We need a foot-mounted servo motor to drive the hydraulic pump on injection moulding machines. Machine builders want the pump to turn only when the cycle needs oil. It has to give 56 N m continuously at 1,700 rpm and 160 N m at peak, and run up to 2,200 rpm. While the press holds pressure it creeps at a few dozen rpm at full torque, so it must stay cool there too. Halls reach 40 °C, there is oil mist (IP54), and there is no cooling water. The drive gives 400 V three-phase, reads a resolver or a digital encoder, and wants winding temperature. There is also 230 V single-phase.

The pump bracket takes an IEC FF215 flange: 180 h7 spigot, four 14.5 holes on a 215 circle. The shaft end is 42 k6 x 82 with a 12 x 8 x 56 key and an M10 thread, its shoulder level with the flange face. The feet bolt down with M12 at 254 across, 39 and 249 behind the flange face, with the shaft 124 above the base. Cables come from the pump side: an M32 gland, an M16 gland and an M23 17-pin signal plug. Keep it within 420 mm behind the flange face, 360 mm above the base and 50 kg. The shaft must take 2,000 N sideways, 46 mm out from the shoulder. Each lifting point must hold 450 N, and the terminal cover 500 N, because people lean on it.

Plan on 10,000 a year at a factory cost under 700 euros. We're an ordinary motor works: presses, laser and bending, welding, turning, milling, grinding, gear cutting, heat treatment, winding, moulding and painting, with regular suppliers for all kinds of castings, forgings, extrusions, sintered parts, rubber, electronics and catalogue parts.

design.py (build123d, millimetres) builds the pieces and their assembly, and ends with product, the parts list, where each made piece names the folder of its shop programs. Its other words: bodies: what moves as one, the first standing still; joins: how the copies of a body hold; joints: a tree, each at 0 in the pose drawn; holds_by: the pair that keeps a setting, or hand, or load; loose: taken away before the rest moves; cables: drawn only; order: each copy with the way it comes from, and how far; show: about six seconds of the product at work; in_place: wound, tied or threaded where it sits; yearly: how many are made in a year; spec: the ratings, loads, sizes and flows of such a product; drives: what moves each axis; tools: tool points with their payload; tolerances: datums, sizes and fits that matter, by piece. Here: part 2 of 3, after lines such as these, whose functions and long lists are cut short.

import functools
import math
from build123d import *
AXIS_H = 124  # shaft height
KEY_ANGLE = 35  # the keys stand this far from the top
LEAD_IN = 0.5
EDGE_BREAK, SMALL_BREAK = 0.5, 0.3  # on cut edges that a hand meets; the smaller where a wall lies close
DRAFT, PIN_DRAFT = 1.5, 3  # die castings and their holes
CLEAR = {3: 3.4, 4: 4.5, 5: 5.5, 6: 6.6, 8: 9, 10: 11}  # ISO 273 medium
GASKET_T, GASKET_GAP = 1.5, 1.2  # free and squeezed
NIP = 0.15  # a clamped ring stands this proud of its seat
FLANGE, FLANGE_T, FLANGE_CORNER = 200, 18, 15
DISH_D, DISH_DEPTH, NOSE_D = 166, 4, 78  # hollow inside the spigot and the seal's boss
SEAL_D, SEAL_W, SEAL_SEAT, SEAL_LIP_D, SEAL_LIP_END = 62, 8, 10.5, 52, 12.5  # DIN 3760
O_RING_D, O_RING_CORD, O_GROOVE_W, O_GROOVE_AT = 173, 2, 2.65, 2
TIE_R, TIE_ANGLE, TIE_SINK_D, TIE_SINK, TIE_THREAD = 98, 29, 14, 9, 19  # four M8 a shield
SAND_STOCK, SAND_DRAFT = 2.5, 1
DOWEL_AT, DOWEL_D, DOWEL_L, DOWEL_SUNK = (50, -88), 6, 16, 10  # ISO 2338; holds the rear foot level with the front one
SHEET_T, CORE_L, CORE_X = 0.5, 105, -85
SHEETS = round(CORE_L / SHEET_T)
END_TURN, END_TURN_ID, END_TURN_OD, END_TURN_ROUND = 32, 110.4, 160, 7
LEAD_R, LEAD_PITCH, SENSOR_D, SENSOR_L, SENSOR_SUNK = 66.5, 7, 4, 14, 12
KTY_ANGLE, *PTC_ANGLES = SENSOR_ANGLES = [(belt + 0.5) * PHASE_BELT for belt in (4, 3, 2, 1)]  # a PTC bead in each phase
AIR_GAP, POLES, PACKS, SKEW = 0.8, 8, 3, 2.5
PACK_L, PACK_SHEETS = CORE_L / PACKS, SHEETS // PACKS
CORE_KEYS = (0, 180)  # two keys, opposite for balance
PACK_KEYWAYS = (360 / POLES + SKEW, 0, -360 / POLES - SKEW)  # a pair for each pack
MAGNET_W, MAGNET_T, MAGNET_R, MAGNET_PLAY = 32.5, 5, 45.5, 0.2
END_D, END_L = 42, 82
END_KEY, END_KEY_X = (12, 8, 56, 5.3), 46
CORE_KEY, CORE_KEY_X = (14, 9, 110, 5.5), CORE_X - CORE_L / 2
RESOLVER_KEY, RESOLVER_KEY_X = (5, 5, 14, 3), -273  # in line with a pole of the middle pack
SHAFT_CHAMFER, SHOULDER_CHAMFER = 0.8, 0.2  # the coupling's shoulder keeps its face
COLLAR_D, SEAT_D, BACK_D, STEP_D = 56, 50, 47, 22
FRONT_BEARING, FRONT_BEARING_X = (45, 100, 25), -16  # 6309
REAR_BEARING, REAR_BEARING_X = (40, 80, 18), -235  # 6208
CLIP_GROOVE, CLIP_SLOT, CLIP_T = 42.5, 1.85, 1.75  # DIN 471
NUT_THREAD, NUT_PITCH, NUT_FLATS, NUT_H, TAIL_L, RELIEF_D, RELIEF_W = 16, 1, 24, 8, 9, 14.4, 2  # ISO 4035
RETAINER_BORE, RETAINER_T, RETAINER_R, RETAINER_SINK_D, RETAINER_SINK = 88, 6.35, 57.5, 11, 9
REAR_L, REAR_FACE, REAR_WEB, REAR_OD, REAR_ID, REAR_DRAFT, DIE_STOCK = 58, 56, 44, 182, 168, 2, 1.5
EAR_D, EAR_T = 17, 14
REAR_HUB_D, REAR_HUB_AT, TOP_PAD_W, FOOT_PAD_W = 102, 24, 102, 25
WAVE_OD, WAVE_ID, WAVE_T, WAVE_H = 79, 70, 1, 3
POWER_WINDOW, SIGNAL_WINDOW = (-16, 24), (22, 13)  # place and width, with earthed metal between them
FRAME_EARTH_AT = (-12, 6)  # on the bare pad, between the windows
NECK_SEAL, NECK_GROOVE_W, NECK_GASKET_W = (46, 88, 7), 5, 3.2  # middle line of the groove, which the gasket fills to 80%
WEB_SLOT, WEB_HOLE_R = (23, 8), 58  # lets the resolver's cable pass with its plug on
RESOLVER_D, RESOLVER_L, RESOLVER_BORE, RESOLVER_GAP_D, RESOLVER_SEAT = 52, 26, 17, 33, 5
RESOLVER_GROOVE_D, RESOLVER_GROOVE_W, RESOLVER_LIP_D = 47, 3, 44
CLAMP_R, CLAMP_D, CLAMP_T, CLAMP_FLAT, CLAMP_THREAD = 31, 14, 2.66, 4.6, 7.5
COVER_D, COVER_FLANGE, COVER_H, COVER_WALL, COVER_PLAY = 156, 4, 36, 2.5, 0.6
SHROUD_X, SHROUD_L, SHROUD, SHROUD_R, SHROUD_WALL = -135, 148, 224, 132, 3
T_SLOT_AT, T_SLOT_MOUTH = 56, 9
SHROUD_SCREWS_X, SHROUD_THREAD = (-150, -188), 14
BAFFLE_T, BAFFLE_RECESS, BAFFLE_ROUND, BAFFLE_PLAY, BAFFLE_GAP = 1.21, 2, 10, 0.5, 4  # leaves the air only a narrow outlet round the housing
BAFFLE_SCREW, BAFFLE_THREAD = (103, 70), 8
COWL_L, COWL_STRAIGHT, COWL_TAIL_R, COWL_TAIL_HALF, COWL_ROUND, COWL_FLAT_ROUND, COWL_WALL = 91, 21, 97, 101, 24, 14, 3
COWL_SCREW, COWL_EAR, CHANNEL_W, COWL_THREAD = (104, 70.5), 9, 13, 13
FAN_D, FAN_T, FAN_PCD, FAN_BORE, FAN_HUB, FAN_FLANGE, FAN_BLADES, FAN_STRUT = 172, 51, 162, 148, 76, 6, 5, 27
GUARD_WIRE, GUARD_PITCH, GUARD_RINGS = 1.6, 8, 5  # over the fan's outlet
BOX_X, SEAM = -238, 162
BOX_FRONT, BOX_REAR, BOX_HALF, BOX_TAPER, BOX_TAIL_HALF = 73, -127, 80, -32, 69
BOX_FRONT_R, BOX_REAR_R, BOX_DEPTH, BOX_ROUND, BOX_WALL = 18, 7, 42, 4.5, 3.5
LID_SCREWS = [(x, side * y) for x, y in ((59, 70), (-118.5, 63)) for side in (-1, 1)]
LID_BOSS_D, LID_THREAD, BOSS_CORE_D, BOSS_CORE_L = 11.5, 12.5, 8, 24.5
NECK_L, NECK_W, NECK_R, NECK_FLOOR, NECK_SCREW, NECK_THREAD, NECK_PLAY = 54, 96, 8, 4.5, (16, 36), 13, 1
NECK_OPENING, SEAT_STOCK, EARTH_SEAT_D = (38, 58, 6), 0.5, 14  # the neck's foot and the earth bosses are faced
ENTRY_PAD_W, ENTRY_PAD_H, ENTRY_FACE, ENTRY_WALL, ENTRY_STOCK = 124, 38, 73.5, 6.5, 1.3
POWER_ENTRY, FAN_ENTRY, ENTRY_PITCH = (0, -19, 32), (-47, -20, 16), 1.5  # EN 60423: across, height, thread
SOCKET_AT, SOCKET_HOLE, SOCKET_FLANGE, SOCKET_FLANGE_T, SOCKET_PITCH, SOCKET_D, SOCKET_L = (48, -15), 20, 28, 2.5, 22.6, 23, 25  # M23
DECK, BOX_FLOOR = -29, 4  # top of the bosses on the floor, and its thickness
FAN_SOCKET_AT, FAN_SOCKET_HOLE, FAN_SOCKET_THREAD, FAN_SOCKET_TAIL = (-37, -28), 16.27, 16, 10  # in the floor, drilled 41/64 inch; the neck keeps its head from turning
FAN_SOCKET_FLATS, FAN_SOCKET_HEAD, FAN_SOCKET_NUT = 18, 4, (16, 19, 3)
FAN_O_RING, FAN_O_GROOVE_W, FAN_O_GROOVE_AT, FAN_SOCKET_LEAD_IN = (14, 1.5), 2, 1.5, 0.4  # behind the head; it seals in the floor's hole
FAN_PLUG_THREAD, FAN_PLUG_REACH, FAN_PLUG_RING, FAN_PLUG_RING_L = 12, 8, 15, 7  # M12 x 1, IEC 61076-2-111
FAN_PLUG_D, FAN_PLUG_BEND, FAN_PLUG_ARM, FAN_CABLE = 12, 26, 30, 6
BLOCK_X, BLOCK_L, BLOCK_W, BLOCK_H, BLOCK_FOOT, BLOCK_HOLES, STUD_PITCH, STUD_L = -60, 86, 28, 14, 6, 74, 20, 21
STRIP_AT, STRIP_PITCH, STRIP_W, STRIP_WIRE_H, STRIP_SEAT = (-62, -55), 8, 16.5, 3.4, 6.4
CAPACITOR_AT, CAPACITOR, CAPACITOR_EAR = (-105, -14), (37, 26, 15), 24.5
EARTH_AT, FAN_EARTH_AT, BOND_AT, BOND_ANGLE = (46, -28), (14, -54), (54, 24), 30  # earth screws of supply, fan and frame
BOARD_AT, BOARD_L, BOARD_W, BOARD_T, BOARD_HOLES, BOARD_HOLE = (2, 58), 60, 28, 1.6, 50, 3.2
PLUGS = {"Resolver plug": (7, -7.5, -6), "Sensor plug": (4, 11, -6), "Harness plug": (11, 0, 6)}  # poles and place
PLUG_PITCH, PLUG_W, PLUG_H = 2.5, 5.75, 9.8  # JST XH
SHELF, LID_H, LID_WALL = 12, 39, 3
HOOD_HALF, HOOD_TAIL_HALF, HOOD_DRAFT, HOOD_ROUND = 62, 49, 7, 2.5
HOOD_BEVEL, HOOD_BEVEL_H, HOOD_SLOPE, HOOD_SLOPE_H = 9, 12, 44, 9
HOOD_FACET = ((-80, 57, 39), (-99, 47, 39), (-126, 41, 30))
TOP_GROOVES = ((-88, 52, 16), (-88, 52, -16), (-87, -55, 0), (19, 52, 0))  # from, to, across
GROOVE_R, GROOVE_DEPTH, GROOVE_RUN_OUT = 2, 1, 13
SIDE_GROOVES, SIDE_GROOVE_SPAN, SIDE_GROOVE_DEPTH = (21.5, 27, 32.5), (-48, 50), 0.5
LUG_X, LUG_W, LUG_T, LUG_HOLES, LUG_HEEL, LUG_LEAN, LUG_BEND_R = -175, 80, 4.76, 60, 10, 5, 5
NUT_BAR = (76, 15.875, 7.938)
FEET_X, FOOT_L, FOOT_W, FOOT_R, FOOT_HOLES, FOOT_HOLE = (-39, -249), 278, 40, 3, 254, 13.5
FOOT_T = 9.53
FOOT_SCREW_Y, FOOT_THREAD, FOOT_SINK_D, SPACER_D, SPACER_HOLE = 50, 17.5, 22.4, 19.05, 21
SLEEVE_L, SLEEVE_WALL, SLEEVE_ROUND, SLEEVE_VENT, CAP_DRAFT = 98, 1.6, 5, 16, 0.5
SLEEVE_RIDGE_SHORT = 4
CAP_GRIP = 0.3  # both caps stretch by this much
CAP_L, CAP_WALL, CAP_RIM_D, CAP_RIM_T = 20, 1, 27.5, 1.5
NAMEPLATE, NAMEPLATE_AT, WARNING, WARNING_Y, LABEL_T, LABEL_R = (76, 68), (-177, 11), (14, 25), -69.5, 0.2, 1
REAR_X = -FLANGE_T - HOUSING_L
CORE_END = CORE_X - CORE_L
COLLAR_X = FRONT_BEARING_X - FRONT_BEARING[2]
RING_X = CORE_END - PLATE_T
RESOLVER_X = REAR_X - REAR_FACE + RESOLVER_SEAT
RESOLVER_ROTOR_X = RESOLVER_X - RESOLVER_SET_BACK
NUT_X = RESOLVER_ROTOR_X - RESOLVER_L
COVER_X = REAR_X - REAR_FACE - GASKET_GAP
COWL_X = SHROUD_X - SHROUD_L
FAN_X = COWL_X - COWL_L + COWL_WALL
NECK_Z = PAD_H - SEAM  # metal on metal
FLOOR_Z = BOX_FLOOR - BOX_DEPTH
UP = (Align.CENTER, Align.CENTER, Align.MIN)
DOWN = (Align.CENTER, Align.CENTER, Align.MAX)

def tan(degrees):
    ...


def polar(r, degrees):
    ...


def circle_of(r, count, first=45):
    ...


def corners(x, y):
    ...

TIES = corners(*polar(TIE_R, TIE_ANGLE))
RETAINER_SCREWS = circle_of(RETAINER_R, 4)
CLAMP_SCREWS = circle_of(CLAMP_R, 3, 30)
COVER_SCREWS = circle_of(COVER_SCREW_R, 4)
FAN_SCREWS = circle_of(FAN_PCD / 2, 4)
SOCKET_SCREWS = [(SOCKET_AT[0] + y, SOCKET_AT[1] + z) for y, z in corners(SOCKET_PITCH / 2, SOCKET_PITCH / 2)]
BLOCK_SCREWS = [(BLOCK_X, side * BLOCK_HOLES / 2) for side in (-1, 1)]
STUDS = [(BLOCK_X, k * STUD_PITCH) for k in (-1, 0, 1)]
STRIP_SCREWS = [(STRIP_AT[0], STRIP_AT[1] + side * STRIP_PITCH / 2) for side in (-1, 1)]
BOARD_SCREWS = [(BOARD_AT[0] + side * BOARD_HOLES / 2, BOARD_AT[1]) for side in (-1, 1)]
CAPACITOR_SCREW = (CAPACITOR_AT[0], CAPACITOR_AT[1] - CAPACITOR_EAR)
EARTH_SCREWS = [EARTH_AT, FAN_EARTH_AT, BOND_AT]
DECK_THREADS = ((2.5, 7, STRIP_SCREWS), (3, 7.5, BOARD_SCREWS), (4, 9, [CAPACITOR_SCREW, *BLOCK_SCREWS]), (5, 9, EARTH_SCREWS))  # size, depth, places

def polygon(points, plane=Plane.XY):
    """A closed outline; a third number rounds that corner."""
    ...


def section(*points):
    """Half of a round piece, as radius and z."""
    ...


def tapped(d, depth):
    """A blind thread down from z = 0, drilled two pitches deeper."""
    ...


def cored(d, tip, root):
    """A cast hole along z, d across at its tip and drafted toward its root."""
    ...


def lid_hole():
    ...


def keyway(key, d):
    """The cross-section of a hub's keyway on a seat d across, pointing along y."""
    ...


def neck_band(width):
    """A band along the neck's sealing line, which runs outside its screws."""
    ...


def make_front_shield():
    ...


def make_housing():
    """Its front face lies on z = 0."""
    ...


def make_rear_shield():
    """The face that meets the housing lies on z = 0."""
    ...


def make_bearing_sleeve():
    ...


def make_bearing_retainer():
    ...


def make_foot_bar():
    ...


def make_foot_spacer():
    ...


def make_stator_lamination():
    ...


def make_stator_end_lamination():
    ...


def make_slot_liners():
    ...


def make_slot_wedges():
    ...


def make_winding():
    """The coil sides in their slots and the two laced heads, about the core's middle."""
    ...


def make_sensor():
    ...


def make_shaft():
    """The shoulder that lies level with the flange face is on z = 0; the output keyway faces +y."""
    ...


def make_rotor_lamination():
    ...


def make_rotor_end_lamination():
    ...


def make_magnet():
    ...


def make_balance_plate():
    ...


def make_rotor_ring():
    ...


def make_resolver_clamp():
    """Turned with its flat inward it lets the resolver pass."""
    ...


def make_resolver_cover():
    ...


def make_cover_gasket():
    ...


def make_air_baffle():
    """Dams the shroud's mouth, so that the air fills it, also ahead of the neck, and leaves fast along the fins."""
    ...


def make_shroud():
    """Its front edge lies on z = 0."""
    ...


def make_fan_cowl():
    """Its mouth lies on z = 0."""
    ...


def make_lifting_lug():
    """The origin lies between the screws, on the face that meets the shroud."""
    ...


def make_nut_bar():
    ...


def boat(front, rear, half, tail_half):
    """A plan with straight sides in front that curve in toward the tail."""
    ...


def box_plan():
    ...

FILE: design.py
@functools.cache
def box_room(front=BOX_FRONT - BOX_WALL):
    """The opening at the seam, with a land for the screw in each corner."""
    with BuildSketch() as room:
        add(boat(front, BOX_REAR + BOX_WALL, BOX_HALF - BOX_WALL, BOX_TAIL_HALF - BOX_WALL + 0.7))
        for x, y in LID_SCREWS:
            with Locations((x + math.copysign(LID_BOSS_D, x), y + math.copysign(LID_BOSS_D, y))):
                RectangleRounded(3 * LID_BOSS_D, 3 * LID_BOSS_D, LID_BOSS_D / 2, mode=Mode.SUBTRACT)
        offset(amount=-2.5)
        offset(amount=2.5)  # rounds the corners that are left
    return room.sketch


def box_base_casting():
    with BuildPart() as casting:
        extrude(box_plan(), BOX_DEPTH, dir=(0, 0, -1), taper=DRAFT)
        fillet(casting.edges().group_by(Axis.Z)[0], BOX_ROUND)
        with BuildSketch():  # pad for the entries, with stock
            with Locations((ENTRY_FACE + ENTRY_STOCK, 0)):
                Rectangle(2 * ENTRY_WALL, ENTRY_PAD_W + 2, align=(Align.MAX, Align.CENTER))
        extrude(amount=-ENTRY_PAD_H, taper=DRAFT)
        with BuildSketch(Plane.XY.offset(-BOX_DEPTH)):
            RectangleRounded(NECK_L, NECK_W, NECK_R)
        extrude(amount=NECK_Z - SEAT_STOCK + BOX_DEPTH, taper=DRAFT)
        fillet(casting.edges(Select.LAST).group_by(Axis.Z)[-1], 1)
        add(box_base_room(), mode=Mode.SUBTRACT)
        with Locations(*LID_SCREWS):  # the corner lands are cored from both ends
            add(cored(2.5, -LID_THREAD - 1, 0), mode=Mode.SUBTRACT)
            with Locations((0, 0, -BOX_DEPTH)):
                Cone(BOSS_CORE_D / 2, BOSS_CORE_D / 2 - 1, BOSS_CORE_L, align=UP, mode=Mode.SUBTRACT)
    return casting.part


def box_base_room():
    """The tray's inside, with the well in the neck, less the bosses on the floor."""
    with BuildPart() as room:
        extrude(box_room(ENTRY_FACE - ENTRY_WALL + 1), -FLOOR_Z, dir=(0, 0, -1), taper=DRAFT)
        fillet(room.edges().group_by(Axis.Z)[0], 1)
        with BuildSketch(Plane.XY.offset(FLOOR_Z)):
            RectangleRounded(NECK_L - 2 * LID_WALL, NECK_W - 2 * LID_WALL, NECK_R - LID_WALL)
        extrude(amount=NECK_Z + NECK_FLOOR - FLOOR_Z, taper=2)
        fillet(room.edges().group_by(Axis.Z)[0], 1)
        with BuildSketch(Plane.XY.offset(NECK_Z + NECK_FLOOR)):
            RectangleRounded(*NECK_OPENING)
            with Locations(*corners(*NECK_SCREW)):
                Circle(CLEAR[6] / 2 + 0.4)
        extrude(amount=-NECK_FLOOR - SEAT_STOCK, taper=4)
        for d, _, places in (*DECK_THREADS, (3, 0, [(CAPACITOR_AT[0], CAPACITOR_AT[1] + 10)])):
            with Locations(*[(x, y, FLOOR_Z) for x, y in places]):
                add(floor_boss(d, SEAT_STOCK if places == EARTH_SCREWS else 0), mode=Mode.SUBTRACT)
    return room.part


def floor_boss(d, stock):
    """For a thread d; its foot runs out into the floor, and the larger ones are cored."""
    h = DECK + stock - FLOOR_Z
    with BuildPart() as boss:
        revolve(section((0, -1), (d + 2.5, -1), (d + 2.5, 0), (d + 1, 0, 1), (d + 0.5, h), (0, h)), Axis.Z)
        if d > 3:
            add(cored(d / 2, 0, h), mode=Mode.SUBTRACT)
    return boss.part


def make_box_base():
    with BuildPart() as base:
        add(box_base_casting())
        split(bisect_by=Plane.YZ.offset(ENTRY_FACE), keep=Keep.BOTTOM)
        chamfer(base.faces().sort_by(Axis.X)[-1].edges(), SMALL_BREAK)
        split(bisect_by=Plane.XY.offset(NECK_Z), keep=Keep.TOP)
        with Locations(*[(x, y, DECK) for x, y in EARTH_SCREWS]):
            Cylinder(EARTH_SEAT_D / 2, SEAT_STOCK, align=UP, mode=Mode.SUBTRACT)  # spot face
        with BuildSketch(Plane.YZ.offset(ENTRY_FACE)):
            for y, z, d in (POWER_ENTRY, FAN_ENTRY, (*SOCKET_AT, SOCKET_HOLE), *[(*p, 3) for p in SOCKET_SCREWS]):
                with Locations((y, z)):
                    Circle(d / 2)
        extrude(amount=-ENTRY_WALL - 1, mode=Mode.SUBTRACT)
        with Locations(*LID_SCREWS):
            add(tapped(5, LID_THREAD), mode=Mode.SUBTRACT)
        for d, depth, places in DECK_THREADS:
            with Locations(*[(x, y, DECK) for x, y in places]):
                add(tapped(d, depth), mode=Mode.SUBTRACT)
        with Locations((*FAN_SOCKET_AT, FLOOR_Z)):
            Hole(FAN_SOCKET_HOLE / 2, BOX_FLOOR)
        chamfer(base.edges(Select.LAST).filter_by(GeomType.CIRCLE).sort_by(Axis.Z)[0], FAN_SOCKET_LEAD_IN)
    return base.part


def hood(inset):
    """The raised middle of the lid: bevelled in front, sloping and faceted at the tail."""
    top, lean, foot = LID_H - inset, tan(DRAFT), SHELF - LID_WALL - 1
    front, rear, flare = BOX_FRONT - 1.5 - inset, BOX_REAR + 1.5 + inset, (SHELF - foot) * tan(HOOD_DRAFT) - inset
    with BuildPart() as body:
        with BuildSketch(Plane.XY.offset(foot)):
            add(boat(BOX_FRONT + 5, BOX_REAR - 5, HOOD_HALF + flare, HOOD_TAIL_HALF - 1 + flare))
        extrude(amount=LID_H - foot + 1, taper=HOOD_DRAFT)
        brow = (front - lean * (top - HOOD_BEVEL_H - foot), top - HOOD_BEVEL_H + inset / 2)
        tail = (rear + lean * (top - HOOD_SLOPE_H - foot), top - HOOD_SLOPE_H + inset / 3)
        with BuildSketch(Plane.XZ):
            with BuildLine():
                Polyline(tail, (rear, foot), (front, foot), brow, (front - HOOD_BEVEL + inset / 2, top), (rear + HOOD_SLOPE - inset, top))
                TangentArc((rear + HOOD_SLOPE - inset, top), tail, tangent=(-1, 0))
            make_face()
        extrude(amount=BOX_HALF, both=True, mode=Mode.INTERSECT)
        for way in (-1, 1):
            a, b, c = [Vector(x, way * y, z) for x, y, z in HOOD_FACET]
            split(bisect_by=Plane(a, z_dir=(c - a).cross(b - a) * way).offset(-inset), keep=Keep.BOTTOM)
        fillet(body.edges().filter_by(lambda e: e.center().Z > foot + 1 and is_sharp(e, body.faces())), HOOD_ROUND - inset / 2)
    return body.part


def is_sharp(edge, faces):
    a, b = [face.normal_at(edge @ 0.5) for face in faces if any(edge.is_same(e) for e in face.edges())]
    return a.get_angle(b) > 5


def lid_room():
    with BuildPart() as room:
        extrude(box_room(), SHELF - LID_WALL, dir=(0, 0, 1), taper=3)
        add(hood(LID_WALL))
        with Locations(*LID_SCREWS):
            add(lid_hole())
    return room.part


def make_box_lid():
    """Its rim lies on z = 0."""
    with BuildPart() as lid:
        extrude(box_plan(), SHELF, dir=(0, 0, 1), taper=DRAFT)
        fillet(lid.edges().group_by(Axis.Z)[-1], 1)
        add(hood(0))
        add(lid_room(), mode=Mode.SUBTRACT)
        for start, end, y in TOP_GROOVES:  # of even depth, running out at both ends
            height, tip = LID_H + GROOVE_R - GROOVE_DEPTH, GROOVE_R - GROOVE_DEPTH - 0.05
            with BuildSketch(Plane((0, y, height), (1, 0, 0), (0, -1, 0))):
                Polygon((start, 0), (end, 0), (end, tip), (end - GROOVE_RUN_OUT, GROOVE_R), (start + GROOVE_RUN_OUT, GROOVE_R), (start, tip), align=None)
            revolve(axis=Axis((0, y, height), (1, 0, 0)), mode=Mode.SUBTRACT)
        for z in SIDE_GROOVES:  # ledges that open upward
            y = HOOD_HALF - (z - SHELF) * tan(HOOD_DRAFT) - SIDE_GROOVE_DEPTH
            for way in (-1, 1):
                ledge = polygon([(way * y, z), (way * (y + 2), z), (way * (y - 6 * tan(DRAFT)), z + 6)], Plane.YZ.offset(SIDE_GROOVE_SPAN[0]))
                extrude(ledge, SIDE_GROOVE_SPAN[1] - SIDE_GROOVE_SPAN[0], dir=(1, 0, 0), mode=Mode.SUBTRACT)
    return lid.part


def make_lid_gasket():
    with BuildPart() as gasket:
        with BuildSketch():
            add(box_plan())
            add(box_room(), mode=Mode.SUBTRACT)
            with Locations(*LID_SCREWS):
                Circle(CLEAR[5] / 2, mode=Mode.SUBTRACT)
        extrude(amount=GASKET_T)
    return gasket.part


def make_neck_gasket():
    with BuildPart() as gasket:
        extrude(neck_band(NECK_GASKET_W), GASKET_T)
    return gasket.part


def make_junction_board():
    with BuildPart() as board:
        with BuildSketch():
            Rectangle(BOARD_L, BOARD_W)
            with GridLocations(BOARD_HOLES, 0, 2, 1):
                Circle(BOARD_HOLE / 2, mode=Mode.SUBTRACT)
        extrude(amount=BOARD_T)
    return board.part


# ---------------------------------------------------------------- transport caps and labels

def sleeve_body(wall):
    """Round, with a ridge over the key; its taper sticks on the tip of the shaft."""
    flare = (END_L - SHAFT_CHAMFER) * tan(CAP_DRAFT) - CAP_GRIP / 2 + wall
    width, height, _, depth = END_KEY
    with BuildPart() as body:
        for ridge in (False, True):
            with BuildPart() as lobe:
                with BuildSketch():
                    if ridge:
                        RectangleRounded(width + 2 * flare, END_D / 2 - depth + height + flare, 1 + wall, align=(Align.CENTER, Align.MIN))
                    else:
                        Circle(END_D / 2 + flare)
                extrude(amount=SLEEVE_L - SLEEVE_WALL + wall - ridge * SLEEVE_RIDGE_SHORT, taper=CAP_DRAFT)
                if wall or not ridge:
                    fillet(lobe.edges().group_by(Axis.Z)[-1], wall if ridge else SLEEVE_ROUND - SLEEVE_WALL + wall)
    return body.part


def make_shaft_sleeve():
    with BuildPart() as sleeve:
        add(sleeve_body(SLEEVE_WALL))
        add(sleeve_body(0), mode=Mode.SUBTRACT)
        Hole(SLEEVE_VENT / 2)
    return sleeve.part


def make_socket_cap():
    """Its closed end lies on z = 0."""
    flare = CAP_L * tan(CAP_DRAFT)
    with BuildPart() as cap:
        revolve(section((0, 0), (CAP_RIM_D / 2, 0, 0.5), (CAP_RIM_D / 2, -CAP_RIM_T), (SOCKET_D / 2 + CAP_WALL + 2 * flare, -CAP_RIM_T, 0.4),
                        (SOCKET_D / 2 + CAP_WALL + flare, -CAP_L), (SOCKET_D / 2 + flare, -CAP_L), ((SOCKET_D - CAP_GRIP) / 2, -CAP_RIM_T), (0, -CAP_RIM_T)), Axis.Z)
    return cap.part


def label(size):
    with BuildPart() as film:
        with BuildSketch():
            RectangleRounded(*size, LABEL_R)
        extrude(amount=LABEL_T)
    return film.part


def make_nameplate():
    return label(NAMEPLATE)


def make_warning_label():
    return label(WARNING)


# ---------------------------------------------------------------- bought parts

CAP_HEADS = {2.5: (4.5, 2), 3: (5.5, 2.5), 4: (7, 3), 5: (8.5, 4), 6: (10, 5), 8: (13, 6)}  # ISO 4762: head, key
WASHERS = {5: (5.3, 10, 1), 6: (6.4, 12, 1.6)}  # ISO 7089
LOCK_WASHERS = {5: (5.1, 9.2, 1.2), 6: (6.1, 11.8, 1.6)}  # DIN 127 B
SEALING_RING = (6.2, 9.9, 1)  # DIN 7603 A
TOOTHED_WASHERS = {5: (5.3, 10, 0.6), 6: (6.4, 11, 0.7)}  # DIN 6797 A and J
PHASE_LUG, EARTH_LUG = (6.4, 10, 1.7, 18, 5.5), (5.3, 9, 0.8, 15, 3.4)  # hole, palm, thickness, reach, barrel
BOND_LUG = (EARTH_LUG[0], *PHASE_LUG[1:])
STUD_NUT = (6, 10, 5.2)  # ISO 4032: thread, flats, height
BUTTON_HEADS = {3: (5.7, 1.65, 2), 4: (7.6, 2.2, 2.5)}  # ISO 7380: head, height, key


@functools.cache
def make_cap_screw(d, length):
    head, key = CAP_HEADS[d]
    with BuildPart() as screw:
        Cylinder(head / 2, d, align=UP)
        chamfer(screw.edges().sort_by(Axis.Z)[-1], d / 10)
        Cylinder(d / 2, length, align=DOWN)
        chamfer(screw.edges().sort_by(Axis.Z)[0], d / 10)
        with BuildSketch(Plane.XY.offset(d)):
            RegularPolygon(key / 2, 6, major_radius=False)
        extrude(amount=-0.55 * d, mode=Mode.SUBTRACT)
    return screw.part


@functools.cache
def make_foot_screw():
    """ISO 10642 M10 x 40."""
    with BuildPart() as screw:
        Cone(5, FOOT_SINK_D / 2, FOOT_SINK_D / 2 - 5, align=DOWN)
        Cylinder(5, 40, align=DOWN)
        with BuildSketch():
            RegularPolygon(3, 6, major_radius=False)
        extrude(amount=-4.4, mode=Mode.SUBTRACT)
    return screw.part


@functools.cache
def make_button_screw(d, length):
    head, height, key = BUTTON_HEADS[d]
    with BuildPart() as screw:
        revolve(section((0, -length), (d / 2, -length), (d / 2, 0), (head / 2, 0), (head / 2, 0.3), (0.65 * d, height, d / 2), (0, height)), Axis.Z)
        with BuildSketch(Plane.XY.offset(height)):
            RegularPolygon(key / 2, 6, major_radius=False)
        extrude(amount=-0.6 * height, mode=Mode.SUBTRACT)
    return screw.part


def make_dowel():
    with BuildPart() as dowel:
        Cylinder(DOWEL_D / 2, DOWEL_L, align=UP)
        chamfer(dowel.edges().filter_by(GeomType.CIRCLE), DOWEL_D / 10)
    return dowel.part


@functools.cache
def make_washer(bore, d, t):
    with BuildPart() as washer:
        Cylinder(d / 2, t, align=UP)
        Hole(bore / 2)
    return washer.part


@functools.cache
def make_lock_washer(bore, d, t):
    with BuildPart() as washer:
        add(make_washer(bore, d, t))
        with Locations(Location((d / 2, 0, 0), (30, 0, 0))):
            Box(d - 2, 0.3, 5, mode=Mode.SUBTRACT)
    return washer.part


@functools.cache
def make_toothed_washer(bore, d, t, inside=False):
    """Its twisted teeth bite through the coat; drawn flat"""
    with BuildPart() as washer:
        add(make_washer(bore, d, t))
        with PolarLocations((bore if inside else d) / 2, 8):
            Box(d / 4, d / 8, 4 * t, mode=Mode.SUBTRACT)
    return washer.part


@functools.cache
def make_nut(d, flats, height):
    with BuildPart() as nut:
        with BuildSketch():
            RegularPolygon(flats / 2, 6, major_radius=False)
            Circle(d / 2, mode=Mode.SUBTRACT)
        extrude(amount=height)
    return nut.part


def make_key(width, height, length, _):
    with BuildPart() as key:
        with BuildSketch():
            SlotOverall(length, width)
        extrude(amount=height)
        chamfer(key.edges().filter_by(Plane.XY), 0.5)
    return key.part


def make_bearing_ring(bearing, outer):
    """The outer ring carries the seals and the balls, as one ring in the inner ring's groove"""
    bore, d, width = bearing
    race, lip, ball = bore / 2 + 0.16 * (d - bore), d / 2 - 0.14 * (d - bore), 0.15 * (d - bore)
    with BuildPart() as ring:
        with BuildSketch(Plane.XZ):
            if outer:
                add(polygon([(race + 0.05, -0.5), (lip, -0.5), (lip, 0), (d / 2, 0, 1.2), (d / 2, -width, 1.2), (lip, -width),
                             (lip, 0.5 - width), (race + 0.05, 0.5 - width)]))
            else:
                add(polygon([(bore / 2, 0, 1.2), (race, 0), (race, -width), (bore / 2, -width, 1.2)]))
            with Locations(((bore + d) / 4, -width / 2)):
                Circle(ball if outer else ball + 0.02, mode=Mode.ADD if outer else Mode.SUBTRACT)
        revolve(axis=Axis.Z)
    return ring.part


def make_shaft_seal():
    r, h, w = FRONT_BEARING[0] / 2, (SEAL_D - FRONT_BEARING[0]) / 2, SEAL_W
    case = [(0.93, 0), (1, 0.1), (1, 0.9), (0.93, 1), (0.76, 1), (0.72, 0.95), (0.72, 0.28)]
    lip = [(0.3, 0.28), (0.25, 0.42), (0.3, 0.56), (0.3, 0.76), (0.36, 0.8), (0.36, 0.88), (0.3, 0.95), (0.23, 0.95), (0, 0.72), (0.205, 0.28), (0.22, 0)]
    with BuildPart() as seal:
        with BuildSketch(Plane.XZ):
            add(polygon([*[(r + a * h, b * w) for a, b in case], *[(r + a * w, b * w) for a, b in lip]]))
            with Locations((r + 0.34 * w, 0.66 * w)):
                Circle(0.07 * w)  # garter spring
        revolve(axis=Axis.Z)
    return seal.part


def make_circlip():
    inner, lug, back, gap = CLIP_GROOVE / 2, 6.7, 4.7, 5.6
    with BuildPart() as ring:
        with BuildSketch():
            with Locations((0, 0.2 * back)):
                Circle(inner + 0.8 * back)
            Rectangle(gap + 10, inner + lug, align=(Align.CENTER, Align.MAX))
            Circle(inner + lug, mode=Mode.INTERSECT)
            Circle(inner, mode=Mode.SUBTRACT)
            Rectangle(gap, 2 * inner, align=(Align.CENTER, Align.MAX), mode=Mode.SUBTRACT)
            with Locations(*[(side * (gap / 2 + 2.5), -inner - lug / 2) for side in (-1, 1)]):
                Circle(1.25, mode=Mode.SUBTRACT)
        extrude(amount=CLIP_T)
    return ring.part


def make_wave_spring():
    wave = (WAVE_H - WAVE_T) / 2
    rims = [Edge.make_spline([(*polar(d / 2, a), wave + polar(wave, 3 * a)[0]) for a in range(0, 360, 10)], periodic=True) for d in (WAVE_ID, WAVE_OD)]
    with BuildPart() as spring:
        extrude(Face.make_surface_from_curves(*rims), amount=WAVE_T, dir=(0, 0, 1))
    return spring.part


@functools.cache
def make_o_ring(bore, cord):
    with BuildPart() as ring:
        Torus((bore + cord) / 2, cord / 2)
    return ring.part


def make_resolver_stator():
    r, groove, bore, rim = RESOLVER_D / 2 - 0.01, RESOLVER_GROOVE_D / 2, RESOLVER_GAP_D / 2 + 0.4, RESOLVER_SEAT + NIP
    with BuildPart() as stator:
        revolve(section((bore, 0), (r, 0, 0.6), (r, -rim), (groove, -rim), (groove, -rim - RESOLVER_GROOVE_W),
                        (r, -rim - RESOLVER_GROOVE_W), (r, -RESOLVER_L, 1), (bore, -RESOLVER_L)), Axis.Z)
    return stator.part


def make_resolver_rotor():
    with BuildPart() as rotor:
        Cylinder(RESOLVER_GAP_D / 2, RESOLVER_L, align=DOWN)
        Hole(RESOLVER_BORE / 2)
        chamfer(rotor.edges().filter_by(GeomType.CIRCLE), LEAD_IN)
        extrude(keyway(RESOLVER_KEY, RESOLVER_BORE), RESOLVER_L, dir=(0, 0, -1), mode=Mode.SUBTRACT)
    return rotor.part


def make_fan_frame():
    """The inlet face lies on z = 0, and the air flows toward +z."""
    with BuildPart() as frame:
        revolve(section((FAN_BORE / 2, 0), (FAN_D / 2, 0), (FAN_D / 2, FAN_FLANGE), (FAN_BORE / 2 + 2.5, FAN_FLANGE), (FAN_BORE / 2 + 2.5, FAN_T - FAN_FLANGE),
                        (FAN_D / 2, FAN_T - FAN_FLANGE), (FAN_D / 2, FAN_T), (FAN_BORE / 2, FAN_T)), Axis.Z)
        with BuildSketch(Plane.XY.offset(FAN_T)):  # the motor's base on four struts
            Circle(FAN_HUB / 2)
            with PolarLocations(FAN_BORE / 4 + 1, 4, FAN_STRUT):
                Rectangle(FAN_BORE / 2, 7)
        extrude(amount=-FAN_FLANGE)
        with Locations(*FAN_SCREWS):
            Hole(4 / 2)  # M4
    return frame.part


def make_fan_rotor():
    low, high, tip = 3, FAN_T - FAN_FLANGE - 0.4, FAN_BORE / 2 - 1.5
    with BuildPart() as blade:
        for r, lean in ((FAN_HUB / 2 - 6, 50), (tip + 2, 30)):
            c, s = polar(1, lean)
            half = (high - low - 5) / s / 2
            with BuildSketch(Plane((r, 0, (low + high) / 2), (0, c, -s), (1, 0, 0))):
                with BuildLine():
                    ThreePointArc((-half, 0), (0, half * 0.14 + 2), (half, 0))
                    ThreePointArc((half, 0), (0, half * 0.14), (-half, 0))
                make_face()
        loft()
        Cylinder(tip, FAN_T, align=UP, mode=Mode.INTERSECT)
    with BuildPart() as rotor:
        revolve(section((0, low), (FAN_HUB / 2, low, 3), (FAN_HUB / 2, high), (0, high)), Axis.Z)
        with PolarLocations(0, FAN_BLADES):
            add(blade.part)
    return rotor.part


def make_finger_guard():
    """Rings of wire on four spokes that end in eyes."""
    r, root, tip = GUARD_WIRE / 2, FAN_HUB / 2 - 2, FAN_PCD / 2 - 3
    with BuildPart() as guard:
        with BuildSketch():
            with PolarLocations((root + tip) / 2, 4, 45):
                Rectangle(tip - root, 2 * GUARD_WIRE)  # a doubled wire
            with Locations(*FAN_SCREWS):
                Circle(CLEAR[4])
                Circle(CLEAR[4] / 2, mode=Mode.SUBTRACT)
        extrude(amount=GUARD_WIRE)
        with Locations((0, 0, GUARD_WIRE + r / 2)):
            for ring in range(GUARD_RINGS):
                Torus(FAN_HUB / 2 + ring * GUARD_PITCH, r)
    return guard.part


def make_fan_socket():
    """Its head bears on z = 0. The coded insert and its contacts are left out, as in the plug"""
    with BuildPart() as socket:
        with BuildSketch():
            RegularPolygon(FAN_SOCKET_FLATS / 2, 6, major_radius=False, rotation=30)
        extrude(amount=FAN_SOCKET_HEAD)
        Cylinder(FAN_SOCKET_THREAD / 2, FAN_SOCKET_TAIL, align=DOWN)
        with BuildSketch(Plane.XY.offset(-FAN_O_GROOVE_AT)):
            Circle(FAN_SOCKET_HOLE / 2)
            Circle(FAN_O_RING[0] / 2, mode=Mode.SUBTRACT)
        extrude(amount=FAN_O_GROOVE_W / 2, both=True, mode=Mode.SUBTRACT)
        with Locations((0, 0, FAN_SOCKET_HEAD)):
            Hole(FAN_PLUG_THREAD / 2, FAN_PLUG_REACH + 2)
    return socket.part


def make_fan_plug():
    """Its ring bears on z = 0, and the cable leaves along -y."""
    with BuildPart() as plug:
        Cylinder(FAN_PLUG_THREAD / 2, FAN_PLUG_REACH, align=DOWN)
        Cylinder(FAN_PLUG_RING / 2, FAN_PLUG_RING_L, align=UP)
        Cylinder(FAN_PLUG_D / 2, FAN_PLUG_BEND + FAN_PLUG_RING / 2, align=UP)
        fillet(plug.edges().sort_by(Axis.Z)[-1], 2)
        with BuildSketch(Plane.XZ):
            with Locations((0, FAN_PLUG_BEND)):
                Circle(FAN_CABLE / 2 + 2)
        extrude(amount=FAN_PLUG_ARM, taper=2)
    return plug.part


def make_entry_plug(thread):
    with BuildPart() as plug:
        Cylinder(thread / 2 + 2.5, 3.5, align=UP)
        fillet(plug.edges().sort_by(Axis.Z)[-1], 1.5)
        Cylinder(thread / 2, 8, align=DOWN)
        with Locations((0, 0, 3.5)):
            Box(thread * 0.7, 2, 4, mode=Mode.SUBTRACT)
    return plug.part


def make_entry_seal(thread):
    return make_washer(thread, thread + 5, GASKET_T)


def socket_flange():
    with BuildSketch() as flange:
        RectangleRounded(SOCKET_FLANGE, SOCKET_FLANGE, 3)
        with GridLocations(SOCKET_PITCH, SOCKET_PITCH, 2, 2):
            Circle(1.6, mode=Mode.SUBTRACT)
    return flange.sketch


def make_socket_seal():
    with BuildPart() as seal:
        extrude(socket_flange(), GASKET_T)
        Hole(SOCKET_HOLE / 2)
    return seal.part


def make_signal_socket():
    with BuildPart() as socket:
        extrude(socket_flange(), SOCKET_FLANGE_T)
        revolve(section((0, -12), (SOCKET_HOLE / 2 - 0.1, -12), (SOCKET_HOLE / 2 - 0.1, 7), (SOCKET_D / 2, 7), (SOCKET_D / 2, SOCKET_L),
                        (SOCKET_D / 2 - 2, SOCKET_L), (SOCKET_D / 2 - 2, 12), (0, 12)), Axis.Z)
        with Locations(*[(x, y, 12) for x, y in (*circle_of(6.5, 11), *circle_of(3.3, 5), (0, 0))]):
            Cylinder(0.5, 7, align=UP)
    return socket.part

def make_terminal_block():
    with BuildPart() as block:
        with BuildSketch():
            RectangleRounded(BLOCK_W, BLOCK_L, 4)
            with GridLocations(0, BLOCK_HOLES, 1, 2):
                Circle(CLEAR[4] / 2, mode=Mode.SUBTRACT)
        extrude(amount=BLOCK_FOOT)
        Box(BLOCK_W, 3 * STUD_PITCH, BLOCK_H, align=UP)
        with GridLocations(0, STUD_PITCH, 1, 4):  # barriers between the phases
            Box(BLOCK_W, 2, BLOCK_H + 3, align=UP)
        with Locations((0, 0, BLOCK_H)), GridLocations(0, STUD_PITCH, 1, 3):
            add(make_terminal_stud(), mode=Mode.SUBTRACT)
    return block.part


@functools.cache
def make_terminal_stud():
    with BuildPart() as stud:
        with BuildSketch():
            RegularPolygon(6, 6, major_radius=False)
        extrude(amount=-6)
        Cylinder(3, STUD_L, align=UP)
    return stud.part


@functools.cache
def make_ring_terminal(hole, palm, t, reach, barrel):
    with BuildPart() as lug:
        with BuildSketch():
            Circle(palm / 2)
            Rectangle(reach - 6, barrel - 1, align=(Align.MIN, Align.CENTER))
            Circle(hole / 2, mode=Mode.SUBTRACT)
        extrude(amount=t)
        with BuildSketch(Plane.YZ.offset(reach)):
            with Locations((0, barrel / 2 + 0.1)):
                Circle(barrel / 2)
        extrude(amount=-8)
    return lug.part


def make_terminal_strip():
    with BuildPart() as strip:
        Box(5, 3 * STRIP_PITCH - 3, 2.5, align=UP)
        with GridLocations(0, STRIP_PITCH, 1, 3):
            Box(STRIP_W, STRIP_PITCH - 1, STRIP_SEAT, align=UP)
        with GridLocations(8.4, STRIP_PITCH, 2, 3):  # shafts of the clamping screws
            Cylinder(3, 13, align=UP)
            with Locations((0, 0, 11)):
                Cylinder(2.2, 2, align=UP, mode=Mode.SUBTRACT)
        with GridLocations(0, STRIP_PITCH, 1, 2):
            Hole(1.35)
        with BuildSketch(Plane.YZ):
            with Locations((0, STRIP_WIRE_H)), GridLocations(STRIP_PITCH, 0, 3, 1):
                Circle(2.2)
        extrude(amount=STRIP_W, both=True, mode=Mode.SUBTRACT)
    return strip.part


def make_strip_contact():
    with BuildPart() as tube:
        with BuildSketch(Plane.YZ):
            Circle(2.2)
            Circle(1.4, mode=Mode.SUBTRACT)
        extrude(amount=STRIP_W / 2 - 2, both=True)
    return tube.part


def make_fan_capacitor():
    length, width, height = CAPACITOR
    with BuildPart() as case:
        Box(width, length, height, align=UP)
        fillet(case.edges().filter_by(Axis.X), 1)
        with BuildSketch():
            with Locations((0, 1.5 - CAPACITOR_EAR)):
                RectangleRounded(12, 13, 4)
            with Locations((0, -CAPACITOR_EAR)):
                Circle(2.15, mode=Mode.SUBTRACT)
        extrude(amount=2.5)
    return case.part


def make_board_plug(poles):
    """A soldered header and the keyed plug that pulls out of it, as one piece"""
    length = (poles + 1) * PLUG_PITCH
    with BuildPart() as plug:
        Box(length, PLUG_W, 7, align=UP)
        Box(length - 1.6, PLUG_W - 1.6, PLUG_H, align=UP)
        with Locations((0, 1 - PLUG_W / 2, 0)), GridLocations(length - 2 * PLUG_PITCH, 0, 2, 1):
            Box(1, 2, PLUG_H, align=UP)
    return plug.part


# ---------------------------------------------------------------- places

def on_axis(x, y=0, z=0):
    """The piece's z along the shaft, toward the flange."""
    return Location(Plane((x, y, AXIS_H + z), (0, 1, 0), (1, 0, 0)))


def from_rear(x, y=0, z=0):
    return on_axis(x, y, z) * Rot(0, 180, 0)


def from_below(x, y, z):
    return Location((x, y, z), (180, 0, 0))


def on_rotor(x, angle=0):
    return on_axis(x) * Rot(0, 0, KEY_ANGLE + angle)


def in_keyway(x, d, key, angle=0):
    return on_rotor(x, angle) * Location(Plane((0, d / 2 - key[3], 0), (0, 0, 1), (0, 1, 0)))


def in_pack(n, sheet):
    return on_rotor(CORE_X - n * PACK_L - (sheet + 1) * SHEET_T, -PACK_KEYWAYS[n])


def on_side(side, x, z, out=0):
    """On a side of the shroud, the piece's z outward and its y up."""
    return Location(Plane((x, side * (SHROUD / 2 + out), AXIS_H + z), (-side, 0, 0), (0, side, 0)))


def box_point(x, y, z):
    return [BOX_X + x, y, AXIS_H + SEAM + z]


def in_box(x, y, z):
    return Pos(*box_point(x, y, z))


def on_entry(y, z, out=0):
    """On the squeezed seals of the box's front wall."""
    return on_axis(BOX_X + ENTRY_FACE + GASKET_GAP + out, y, SEAM + z)


STUD_Z = DECK + BLOCK_H
SHELF_Z = GASKET_GAP + SHELF
SQUEEZE = (GASKET_T - GASKET_GAP) / 2
SENSOR_X = CORE_END - END_TURN + SENSOR_SUNK
O_RING_AT = O_GROOVE_AT + O_GROOVE_W / 2
FLANGE_TOP = AXIS_H + FLANGE / 2 - (FLANGE_T / 2 - DISH_DEPTH) * tan(SAND_DRAFT)
SIDES = (-1, 1)
CLAMP_X = REAR_X - REAR_FACE - NIP / 2 - CLAMP_T
CLAMP_TILT = math.degrees(NIP / (CLAMP_R + CLAMP_FLAT - RESOLVER_D / 2))  # toe on the resolver, heel on the shield
NECK_SEAT, FRAME_EARTH_SEAT = NECK_Z + NECK_FLOOR, NECK_Z + PHASE_LUG[2]
FAN_PLUG_Z = -BOX_DEPTH - FAN_SOCKET_HEAD
BAFFLE_X = SHROUD_X - BAFFLE_RECESS
NUT_SEAT = STUD_Z + PHASE_LUG[2] + WASHERS[6][2]
SUPPLY_SEAT = NUT_SEAT + STUD_NUT[2]  # the supply's terminals go here, under the upper washers
M6_SEATS = [*[(*p, SUPPLY_SEAT) for p in STUDS], (*FRAME_EARTH_AT, FRAME_EARTH_SEAT)]  # under a plain and a spring washer
EARTH_SEATS = [(*EARTH_AT, DECK), (*FAN_EARTH_AT, DECK + EARTH_LUG[2]), (*BOND_AT, DECK + BOND_LUG[2])]
M5_SPRINGS = [*[(*p, SHELF_Z + TOOTHED_WASHERS[5][2]) for p in LID_SCREWS], *[(x, y, z + WASHERS[5][2]) for x, y, z in EARTH_SEATS]]
M5_HEADS = [(x, y, z + LOCK_WASHERS[5][2]) for x, y, z in M5_SPRINGS]

if __name__ == "__main__":
    stator_sheet, rotor_sheet, magnet, plate = make_stator_lamination(), make_rotor_lamination(), make_magnet(), make_balance_plate()
    foot, spacer, lug, nut_bar, clamp = make_foot_bar(), make_foot_spacer(), make_lifting_lug(), make_nut_bar(), make_resolver_clamp()
    rotor_end_sheet, screw = make_rotor_end_lamination(), make_cap_screw
    assembly = Compound(children=[
        on_axis(-FLANGE_T) * make_housing(),  # Housing-1
        on_axis(0) * make_front_shield(),  # Front shield-1
        on_axis(REAR_X) * make_rear_shield(),  # Rear shield-1
        *[on_axis(x) * make_o_ring(O_RING_D, O_RING_CORD) for x in (-FLANGE_T - O_RING_AT, REAR_X + O_RING_AT)],  # Shield O-ring
        *[on_axis(-TIE_SINK, *p) * screw(8, 25) for p in TIES],  # Shield screw
        *[from_rear(REAR_X - EAR_T, *p) * screw(8, 30) for p in TIES],  # Rear shield screw
        from_rear(REAR_X + DOWEL_SUNK, *DOWEL_AT) * make_dowel(),  # Shield dowel-1
        on_axis(CORE_X - SHEET_T) * make_stator_end_lamination(),  # Stator end lamination-1
        *[on_axis(CORE_X - (k + 1) * SHEET_T) * stator_sheet for k in range(1, SHEETS)],  # Stator lamination
        on_axis(CORE_KEY_X) * make_slot_liners(),  # Slot liners-1
        on_axis(CORE_KEY_X) * make_slot_wedges(),  # Slot wedges-1
        on_axis(CORE_KEY_X) * make_winding(),  # Stator winding-1
        on_axis(SENSOR_X, *polar(LEAD_R, KTY_ANGLE)) * make_sensor(),  # KTY sensor-1
        *[on_axis(SENSOR_X, *polar(LEAD_R, angle)) * make_sensor() for angle in PTC_ANGLES],  # PTC sensor
        on_rotor(0) * make_shaft(),  # Shaft-1
        in_keyway(END_KEY_X, END_D, END_KEY) * make_key(*END_KEY),  # Output key-1
        *[in_keyway(CORE_KEY_X, SEAT_D, CORE_KEY, angle) * make_key(*CORE_KEY) for angle in CORE_KEYS],  # Rotor key
        in_keyway(RESOLVER_KEY_X, RESOLVER_BORE, RESOLVER_KEY) * make_key(*RESOLVER_KEY),  # Resolver key-1
        *[in_pack(n, 0) * rotor_end_sheet for n in range(PACKS)],  # Rotor end lamination
        *[in_pack(n, k) * rotor_sheet for n in range(PACKS) for k in range(1, PACK_SHEETS)],  # Rotor lamination
        *[on_rotor(CORE_X - (n + 0.5) * PACK_L, 360 / POLES * k - PACK_KEYWAYS[n]) * Pos(MAGNET_R, 0) * magnet for n in range(PACKS) for k in range(POLES)],  # Rotor magnet
        *[on_rotor(x) * plate for x in (CORE_X, RING_X)],  # Balance plate
        on_rotor(RING_X) * make_rotor_ring(),  # Rotor ring-1
        on_axis(FRONT_BEARING_X) * make_bearing_ring(FRONT_BEARING, False),  # Front bearing inner ring-1
        on_axis(FRONT_BEARING_X) * make_bearing_ring(FRONT_BEARING, True),  # Front bearing outer ring-1
        on_axis(REAR_BEARING_X) * make_bearing_ring(REAR_BEARING, False),  # Rear bearing inner ring-1
        on_axis(REAR_BEARING_X) * make_bearing_ring(REAR_BEARING, True),  # Rear bearing outer ring-1
        on_rotor(FRONT_BEARING_X) * make_circlip(),  # Circlip-1
        on_axis(-SEAL_SEAT) * make_shaft_seal(),  # Shaft seal-1
        on_axis(COLLAR_X - RETAINER_T) * make_bearing_retainer(),  # Bearing retainer-1
        *[on_axis(-RETAINER_SINK, *p) * make_washer(*SEALING_RING) for p in RETAINER_SCREWS],  # Sealing ring
        *[on_axis(SEALING_RING[2] - RETAINER_SINK, *p) * screw(6, 40) for p in RETAINER_SCREWS],  # Retainer screw
        on_axis(REAR_X - REAR_HUB_AT) * make_bearing_sleeve(),  # Bearing sleeve-1
        on_axis(REAR_BEARING_X - REAR_BEARING[2] - WAVE_H) * make_wave_spring(),  # Wave washer-1
        on_axis(RESOLVER_X) * make_resolver_stator(),  # Resolver stator-1
        on_rotor(RESOLVER_ROTOR_X) * make_resolver_rotor(),  # Resolver rotor-1
        from_rear(NUT_X) * make_nut(NUT_THREAD, NUT_FLATS, NUT_H),  # Resolver nut-1
        *[on_axis(CLAMP_X, y, z) * Rot(0, 0, math.degrees(math.atan2(z, y))) * Rot(0, -CLAMP_TILT, 0) * clamp for y, z in CLAMP_SCREWS],  # Resolver clamp
        *[from_rear(CLAMP_X, *p) * screw(3, 8) for p in CLAMP_SCREWS],  # Clamp screw
        on_axis(COVER_X - SQUEEZE) * make_cover_gasket(),  # Cover gasket-1
        on_axis(COVER_X) * make_resolver_cover(),  # Resolver cover-1
        *[from_rear(COVER_X - COVER_FLANGE, *p) * screw(4, 12) for p in COVER_SCREWS],  # Cover screw
        on_axis(SHROUD_X) * make_shroud(),  # Shroud-1
        on_axis(BAFFLE_X) * make_air_baffle(),  # Air baffle-1
        *[on_axis(BAFFLE_X + BAFFLE_T, *p) * make_button_screw(3, 8) for p in corners(*BAFFLE_SCREW)],  # Baffle screw
        *[from_below(x, side * FOOT_SCREW_Y, AXIS_H - SHROUD / 2) * make_toothed_washer(*TOOTHED_WASHERS[6]) for x in SHROUD_SCREWS_X for side in SIDES],  # Shroud washer
        *[from_below(x, side * FOOT_SCREW_Y, AXIS_H - SHROUD / 2 - TOOTHED_WASHERS[6][2]) * screw(6, 25) for x in SHROUD_SCREWS_X for side in SIDES],  # Shroud screw
        on_axis(COWL_X) * make_fan_cowl(),  # Fan cowl-1
        *[from_rear(COWL_X - COWL_EAR, *p) * make_toothed_washer(*TOOTHED_WASHERS[5]) for p in corners(*COWL_SCREW)],  # Cowl washer
        *[from_rear(COWL_X - COWL_EAR - TOOTHED_WASHERS[5][2], *p) * screw(5, 20) for p in corners(*COWL_SCREW)],  # Cowl screw
        on_axis(FAN_X) * make_fan_frame(),  # Fan frame-1
        on_axis(FAN_X) * make_fan_rotor(),  # Fan rotor-1
        on_axis(FAN_X + FAN_T) * make_finger_guard(),  # Finger guard-1
        *[place(x, *p) * make_button_screw(4, 8) for place, x in ((from_rear, COWL_X - COWL_L), (on_axis, FAN_X + FAN_T + GUARD_WIRE)) for p in FAN_SCREWS],  # Fan screw
        *[on_side(side, LUG_X, T_SLOT_AT) * lug for side in SIDES],  # Lifting lug
        *[on_side(side, LUG_X, T_SLOT_AT, -SHROUD_WALL - NUT_BAR[2] / 2) * nut_bar for side in SIDES],  # Nut bar
        *[on_side(side, LUG_X + k * LUG_HOLES / 2, T_SLOT_AT, LUG_T) * screw(8, 16) for side in SIDES for k in SIDES],  # Lug screw
        *[Pos(x, 0, 0) * foot for x in FEET_X],  # Foot bar
        *[Pos(x, side * FOOT_SCREW_Y, FOOT_T) * spacer for x in FEET_X for side in SIDES],  # Foot spacer
        *[from_below(x, side * FOOT_SCREW_Y, 0) * make_foot_screw() for x in FEET_X for side in SIDES],  # Foot screw
        in_box(0, 0, NECK_Z - GASKET_GAP - SQUEEZE) * make_neck_gasket(),  # Neck gasket-1
        in_box(0, 0, 0) * make_box_base(),  # Box base-1
        *[in_box(*p, NECK_SEAT) * screw(6, 16) for p in corners(*NECK_SCREW)],  # Neck screw
        from_below(*box_point(*FAN_SOCKET_AT, -BOX_DEPTH)) * make_fan_socket(),  # Fan socket-1
        in_box(*FAN_SOCKET_AT, FAN_O_GROOVE_AT - BOX_DEPTH) * make_o_ring(*FAN_O_RING),  # Fan socket O-ring-1
        in_box(*FAN_SOCKET_AT, FLOOR_Z) * make_nut(*FAN_SOCKET_NUT),  # Fan socket nut-1
        from_below(*box_point(*FAN_SOCKET_AT, FAN_PLUG_Z)) * make_fan_plug(),  # Fan plug-1
        in_box(BLOCK_X, 0, DECK) * make_terminal_block(),  # Terminal block-1
        *[in_box(*p, STUD_Z) * make_terminal_stud() for p in STUDS],  # Terminal stud
        *[in_box(*p, DECK + BLOCK_FOOT) * screw(4, 12) for p in BLOCK_SCREWS],  # Block screw
        *[in_box(*p, STUD_Z) * make_ring_terminal(*PHASE_LUG) for p in STUDS],  # Phase terminal
        *[in_box(*p) * make_washer(*WASHERS[6]) for p in (*[(x, y, STUD_Z + PHASE_LUG[2]) for x, y in STUDS], *M6_SEATS)],  # Stud washer
        *[in_box(x, y, z + WASHERS[6][2]) * make_lock_washer(*LOCK_WASHERS[6]) for x, y, z in M6_SEATS],  # Stud lock washer
        *[in_box(*p, z) * make_nut(*STUD_NUT) for z in (NUT_SEAT, SUPPLY_SEAT + WASHERS[6][2] + LOCK_WASHERS[6][2]) for p in STUDS],  # Stud nut
        in_box(*FAN_EARTH_AT, DECK) * Rot(0, 0, 180) * make_ring_terminal(*EARTH_LUG),  # Earth terminal-1
        in_box(*FRAME_EARTH_AT, NECK_Z) * make_ring_terminal(*PHASE_LUG),  # Frame earth terminal-1
        in_box(*FRAME_EARTH_AT, FRAME_EARTH_SEAT + WASHERS[6][2] + LOCK_WASHERS[6][2]) * screw(6, 16),  # Frame earth screw-1
        in_box(*BOND_AT, DECK) * Rot(0, 0, 180 + BOND_ANGLE) * make_ring_terminal(*BOND_LUG),  # Box earth terminal-1
        *[in_box(*p) * screw(5, 10) for p in M5_HEADS[4:]],  # Earth screw
        in_box(*STRIP_AT, DECK) * make_terminal_strip(),  # Terminal strip-1
        *[in_box(STRIP_AT[0], STRIP_AT[1] + k * STRIP_PITCH, DECK + STRIP_WIRE_H) * make_strip_contact() for k in (-1, 0, 1)],  # Strip contact
        *[in_box(*p, DECK + STRIP_SEAT) * screw(2.5, 12) for p in STRIP_SCREWS],  # Strip screw
        in_box(*CAPACITOR_AT, DECK) * make_fan_capacitor(),  # Fan capacitor-1
        in_box(*CAPACITOR_SCREW, DECK + 2.5) * screw(4, 10),  # Capacitor screw-1
        in_box(*BOARD_AT, DECK) * make_junction_board(),  # Junction board-1
        in_box(*BOARD_AT, DECK + BOARD_T) * Pos(*PLUGS["Resolver plug"][1:]) * make_board_plug(PLUGS["Resolver plug"][0]),  # Resolver plug-1
        in_box(*BOARD_AT, DECK + BOARD_T) * Pos(*PLUGS["Sensor plug"][1:]) * make_board_plug(PLUGS["Sensor plug"][0]),  # Sensor plug-1
        in_box(*BOARD_AT, DECK + BOARD_T) * Pos(*PLUGS["Harness plug"][1:]) * make_board_plug(PLUGS["Harness plug"][0]),  # Harness plug-1
        *[in_box(*p, DECK + BOARD_T) * screw(3, 8) for p in BOARD_SCREWS],  # Board screw
        on_entry(*SOCKET_AT, -GASKET_GAP - SQUEEZE) * make_socket_seal(),  # Socket seal-1
        on_entry(*POWER_ENTRY[:2], -GASKET_GAP - SQUEEZE) * make_entry_seal(POWER_ENTRY[2]),  # Power entry seal-1
        on_entry(*FAN_ENTRY[:2], -GASKET_GAP - SQUEEZE) * make_entry_seal(FAN_ENTRY[2]),  # Small entry seal-1
        on_entry(*SOCKET_AT) * make_signal_socket(),  # Signal socket-1
        *[on_entry(*p, SOCKET_FLANGE_T) * screw(3, 8) for p in SOCKET_SCREWS],  # Socket screw
        on_entry(*SOCKET_AT, SOCKET_L + CAP_RIM_T) * make_socket_cap(),  # Socket cap-1
        on_entry(*POWER_ENTRY[:2]) * make_entry_plug(POWER_ENTRY[2]),  # Power entry blank-1
        on_entry(*FAN_ENTRY[:2]) * make_entry_plug(FAN_ENTRY[2]),  # Small entry blank-1
        in_box(0, 0, -SQUEEZE) * make_lid_gasket(),  # Lid gasket-1
        in_box(0, 0, GASKET_GAP) * make_box_lid(),  # Box lid-1
        *[in_box(*p, SHELF_Z) * make_toothed_washer(*TOOTHED_WASHERS[5], inside=True) for p in LID_SCREWS],  # Lid washer
        *[in_box(*p) * make_washer(*WASHERS[5]) for p in EARTH_SEATS],  # Washer
        *[in_box(*p) * make_lock_washer(*LOCK_WASHERS[5]) for p in M5_SPRINGS],  # Lock washer
        *[in_box(*p) * screw(5, 25) for p in M5_HEADS[:4]],  # Lid screw
        on_rotor(0) * make_shaft_sleeve(),  # Shaft sleeve-1
        on_side(-1, *NAMEPLATE_AT) * make_nameplate(),  # Nameplate-1
        Location((-FLANGE_T / 2, WARNING_Y, FLANGE_TOP), (0, -SAND_DRAFT, 0)) * make_warning_label(),  # Warning label-1
    ])


# ---------------------------------------------------------------- product

FRONT, REAR, FAR, NEAR, ABOVE, BELOW = [1, 0, 0], [-1, 0, 0], [0, 1, 0], [0, -1, 0], [0, 0, 1], [0, 0, -1]
BLACK = "#2e2c2d paint"


def copies(name, count, first=1):
    return [f"{name}-{k}" for k in range(first, first + count)]


def put(names, way, travel):
    return {"put": [names] if isinstance(names, str) else names, "from": way, "travel": travel}


def stacked(sheets):
    """The die does this: each stroke presses its blank onto the one before."""
    return [{"put": sheets[:1]}, *[put(sheet, REAR, 2) for sheet in sheets[1:]]]


def pack_sheets(n):
    return [f"Rotor end lamination-{n + 1}", *copies("Rotor lamination", PACK_SHEETS - 1, n * (PACK_SHEETS - 1) + 1)]


def rotor_pack(n):
    """A pack leaves the die in one piece, gets its magnets and goes onto the keys by the keyways that bear its number."""
    magnets = copies("Rotor magnet", POLES, n * POLES + 1)
    return {"group": f"pack {n + 1}", "steps": [*stacked(pack_sheets(n)), put(magnets, REAR, 40)]}, put(f"@pack {n + 1}", REAR, 220)


def key_in(name, angle=0):
    return put(name, [0, *polar(1, 90 + KEY_ANGLE + angle)], 15)


def made(name, material, finish, **more):
    return {name: {"folder": name.lower().replace(" ", "_"), "material": material, "finish": finish, **more}}


def unit(name, material, finish, grams, **more):
    return {"bought": name, "material": material, "finish": finish, "grams": grams, **more}


def thread(male, d, pitch, start, end):
    return {"male": male, "d": d, "pitch": pitch, "from": start, "to": end}


def cable(d, finish, *through):
    """Points are given in the terminal box's coordinates."""
    return {"d": d, "finish": finish, "through": [["frame", box_point(*p), way] for p, way in through]}


HEAD_X = CORE_END - END_TURN - BOX_X  # rear face of the winding
PLUG_TOP = DECK + BOARD_T + PLUG_H
STRIP_Z = DECK + STRIP_WIRE_H
FAN_LEADS_Z = FAN_SOCKET_TAIL - BOX_DEPTH
SENSOR_TAIL = SENSOR_X - SENSOR_L - BOX_X


def plug_point(name, along=0):
    return BOARD_AT[0] + PLUGS[name][1] + along, BOARD_AT[1] + PLUGS[name][2]


def about_axis(x, r, angle):
    y, z = polar(r, angle)
    return x, y, z - SEAM


def circling(x, r, angle):
    return about_axis(x, r, angle), [0, *polar(1, angle + 90)]


def phase_lead(k, finish):
    bend, y, z, end = 16, POWER_WINDOW[0] + k * LEAD_PITCH, LEAD_R - SEAM, STUD_Z + PHASE_LUG[4] / 2
    aside, rise = k * STUD_PITCH - y, end - FLOOR_Z
    return cable(5, finish, ((HEAD_X, y, z), REAR), ((HEAD_X - bend, y, z + bend), ABOVE), ((HEAD_X - bend, y, FLOOR_Z), ABOVE),
                 ((HEAD_X - bend - rise, y + 0.75 * aside, end), [-1, aside / rise, 0]), ((BLOCK_X + PHASE_LUG[3], k * STUD_PITCH, end), REAR))


def sensor_lead(k):
    """Two from the KTY, and one from each end of the PTC chain."""
    angle, (x, y) = (KTY_ANGLE, KTY_ANGLE, PTC_ANGLES[0], PTC_ANGLES[-1])[k], plug_point("Sensor plug", (k - 1.5) * PLUG_PITCH)
    rise_x, rise_y, r = 4 + 1.3 * k, SIGNAL_WINDOW[0], LEAD_R + (0.7 if k else -0.7)
    along_head = [circling(rise_x, r + 3, a) for a in range(round(angle) + 7, round(KTY_ANGLE) - 5, 15)]
    return cable(1, "white plastic", (about_axis(SENSOR_TAIL, r, angle), REAR), *along_head, ((rise_x, rise_y, END_TURN_OD / 2 - SEAM), ABOVE),
                 ((rise_x, rise_y, PLUG_TOP), ABOVE), (((x + rise_x) / 2, (rise_y + y) / 2, PLUG_TOP + 15), FAR), ((x, y, PLUG_TOP), BELOW))


def ptc_link(k):
    """The three beads lie in series."""
    start, end, r = PTC_ANGLES[k + 1], PTC_ANGLES[k], LEAD_R - 0.7
    return cable(1, "blue plastic", (about_axis(SENSOR_TAIL, r, start + 0.5), REAR), circling(SENSOR_TAIL - 7, r, (start + end) / 2),
                 (about_axis(SENSOR_TAIL, r, end - 0.5), FRONT))


def resolver_cable():
    bend, hole, (x, y), out = 12, WEB_HOLE_R - SEAM, plug_point("Resolver plug"), RESOLVER_X - 17 - BOX_X
    slot_y, rise_y = (WEB_SLOT[0] - WEB_SLOT[1]) / 2, SIGNAL_WINDOW[0] + 2
    return cable(3.5, "grey plastic", ((out, 0, RESOLVER_D / 2 - SEAM), ABOVE), ((out, 0, hole - bend), ABOVE), ((out + bend, 3, hole), [1, 0.3, 0]),
                 ((REAR_X - REAR_WEB - BOX_X, slot_y, hole), [1, 0.5, 0.1]), ((x, rise_y, hole + 2 * bend), ABOVE), ((x, rise_y, PLUG_TOP), ABOVE),
                 ((x, (rise_y + y) / 2, PLUG_TOP + (y - rise_y) / 2), FAR), ((x, y, PLUG_TOP), BELOW))
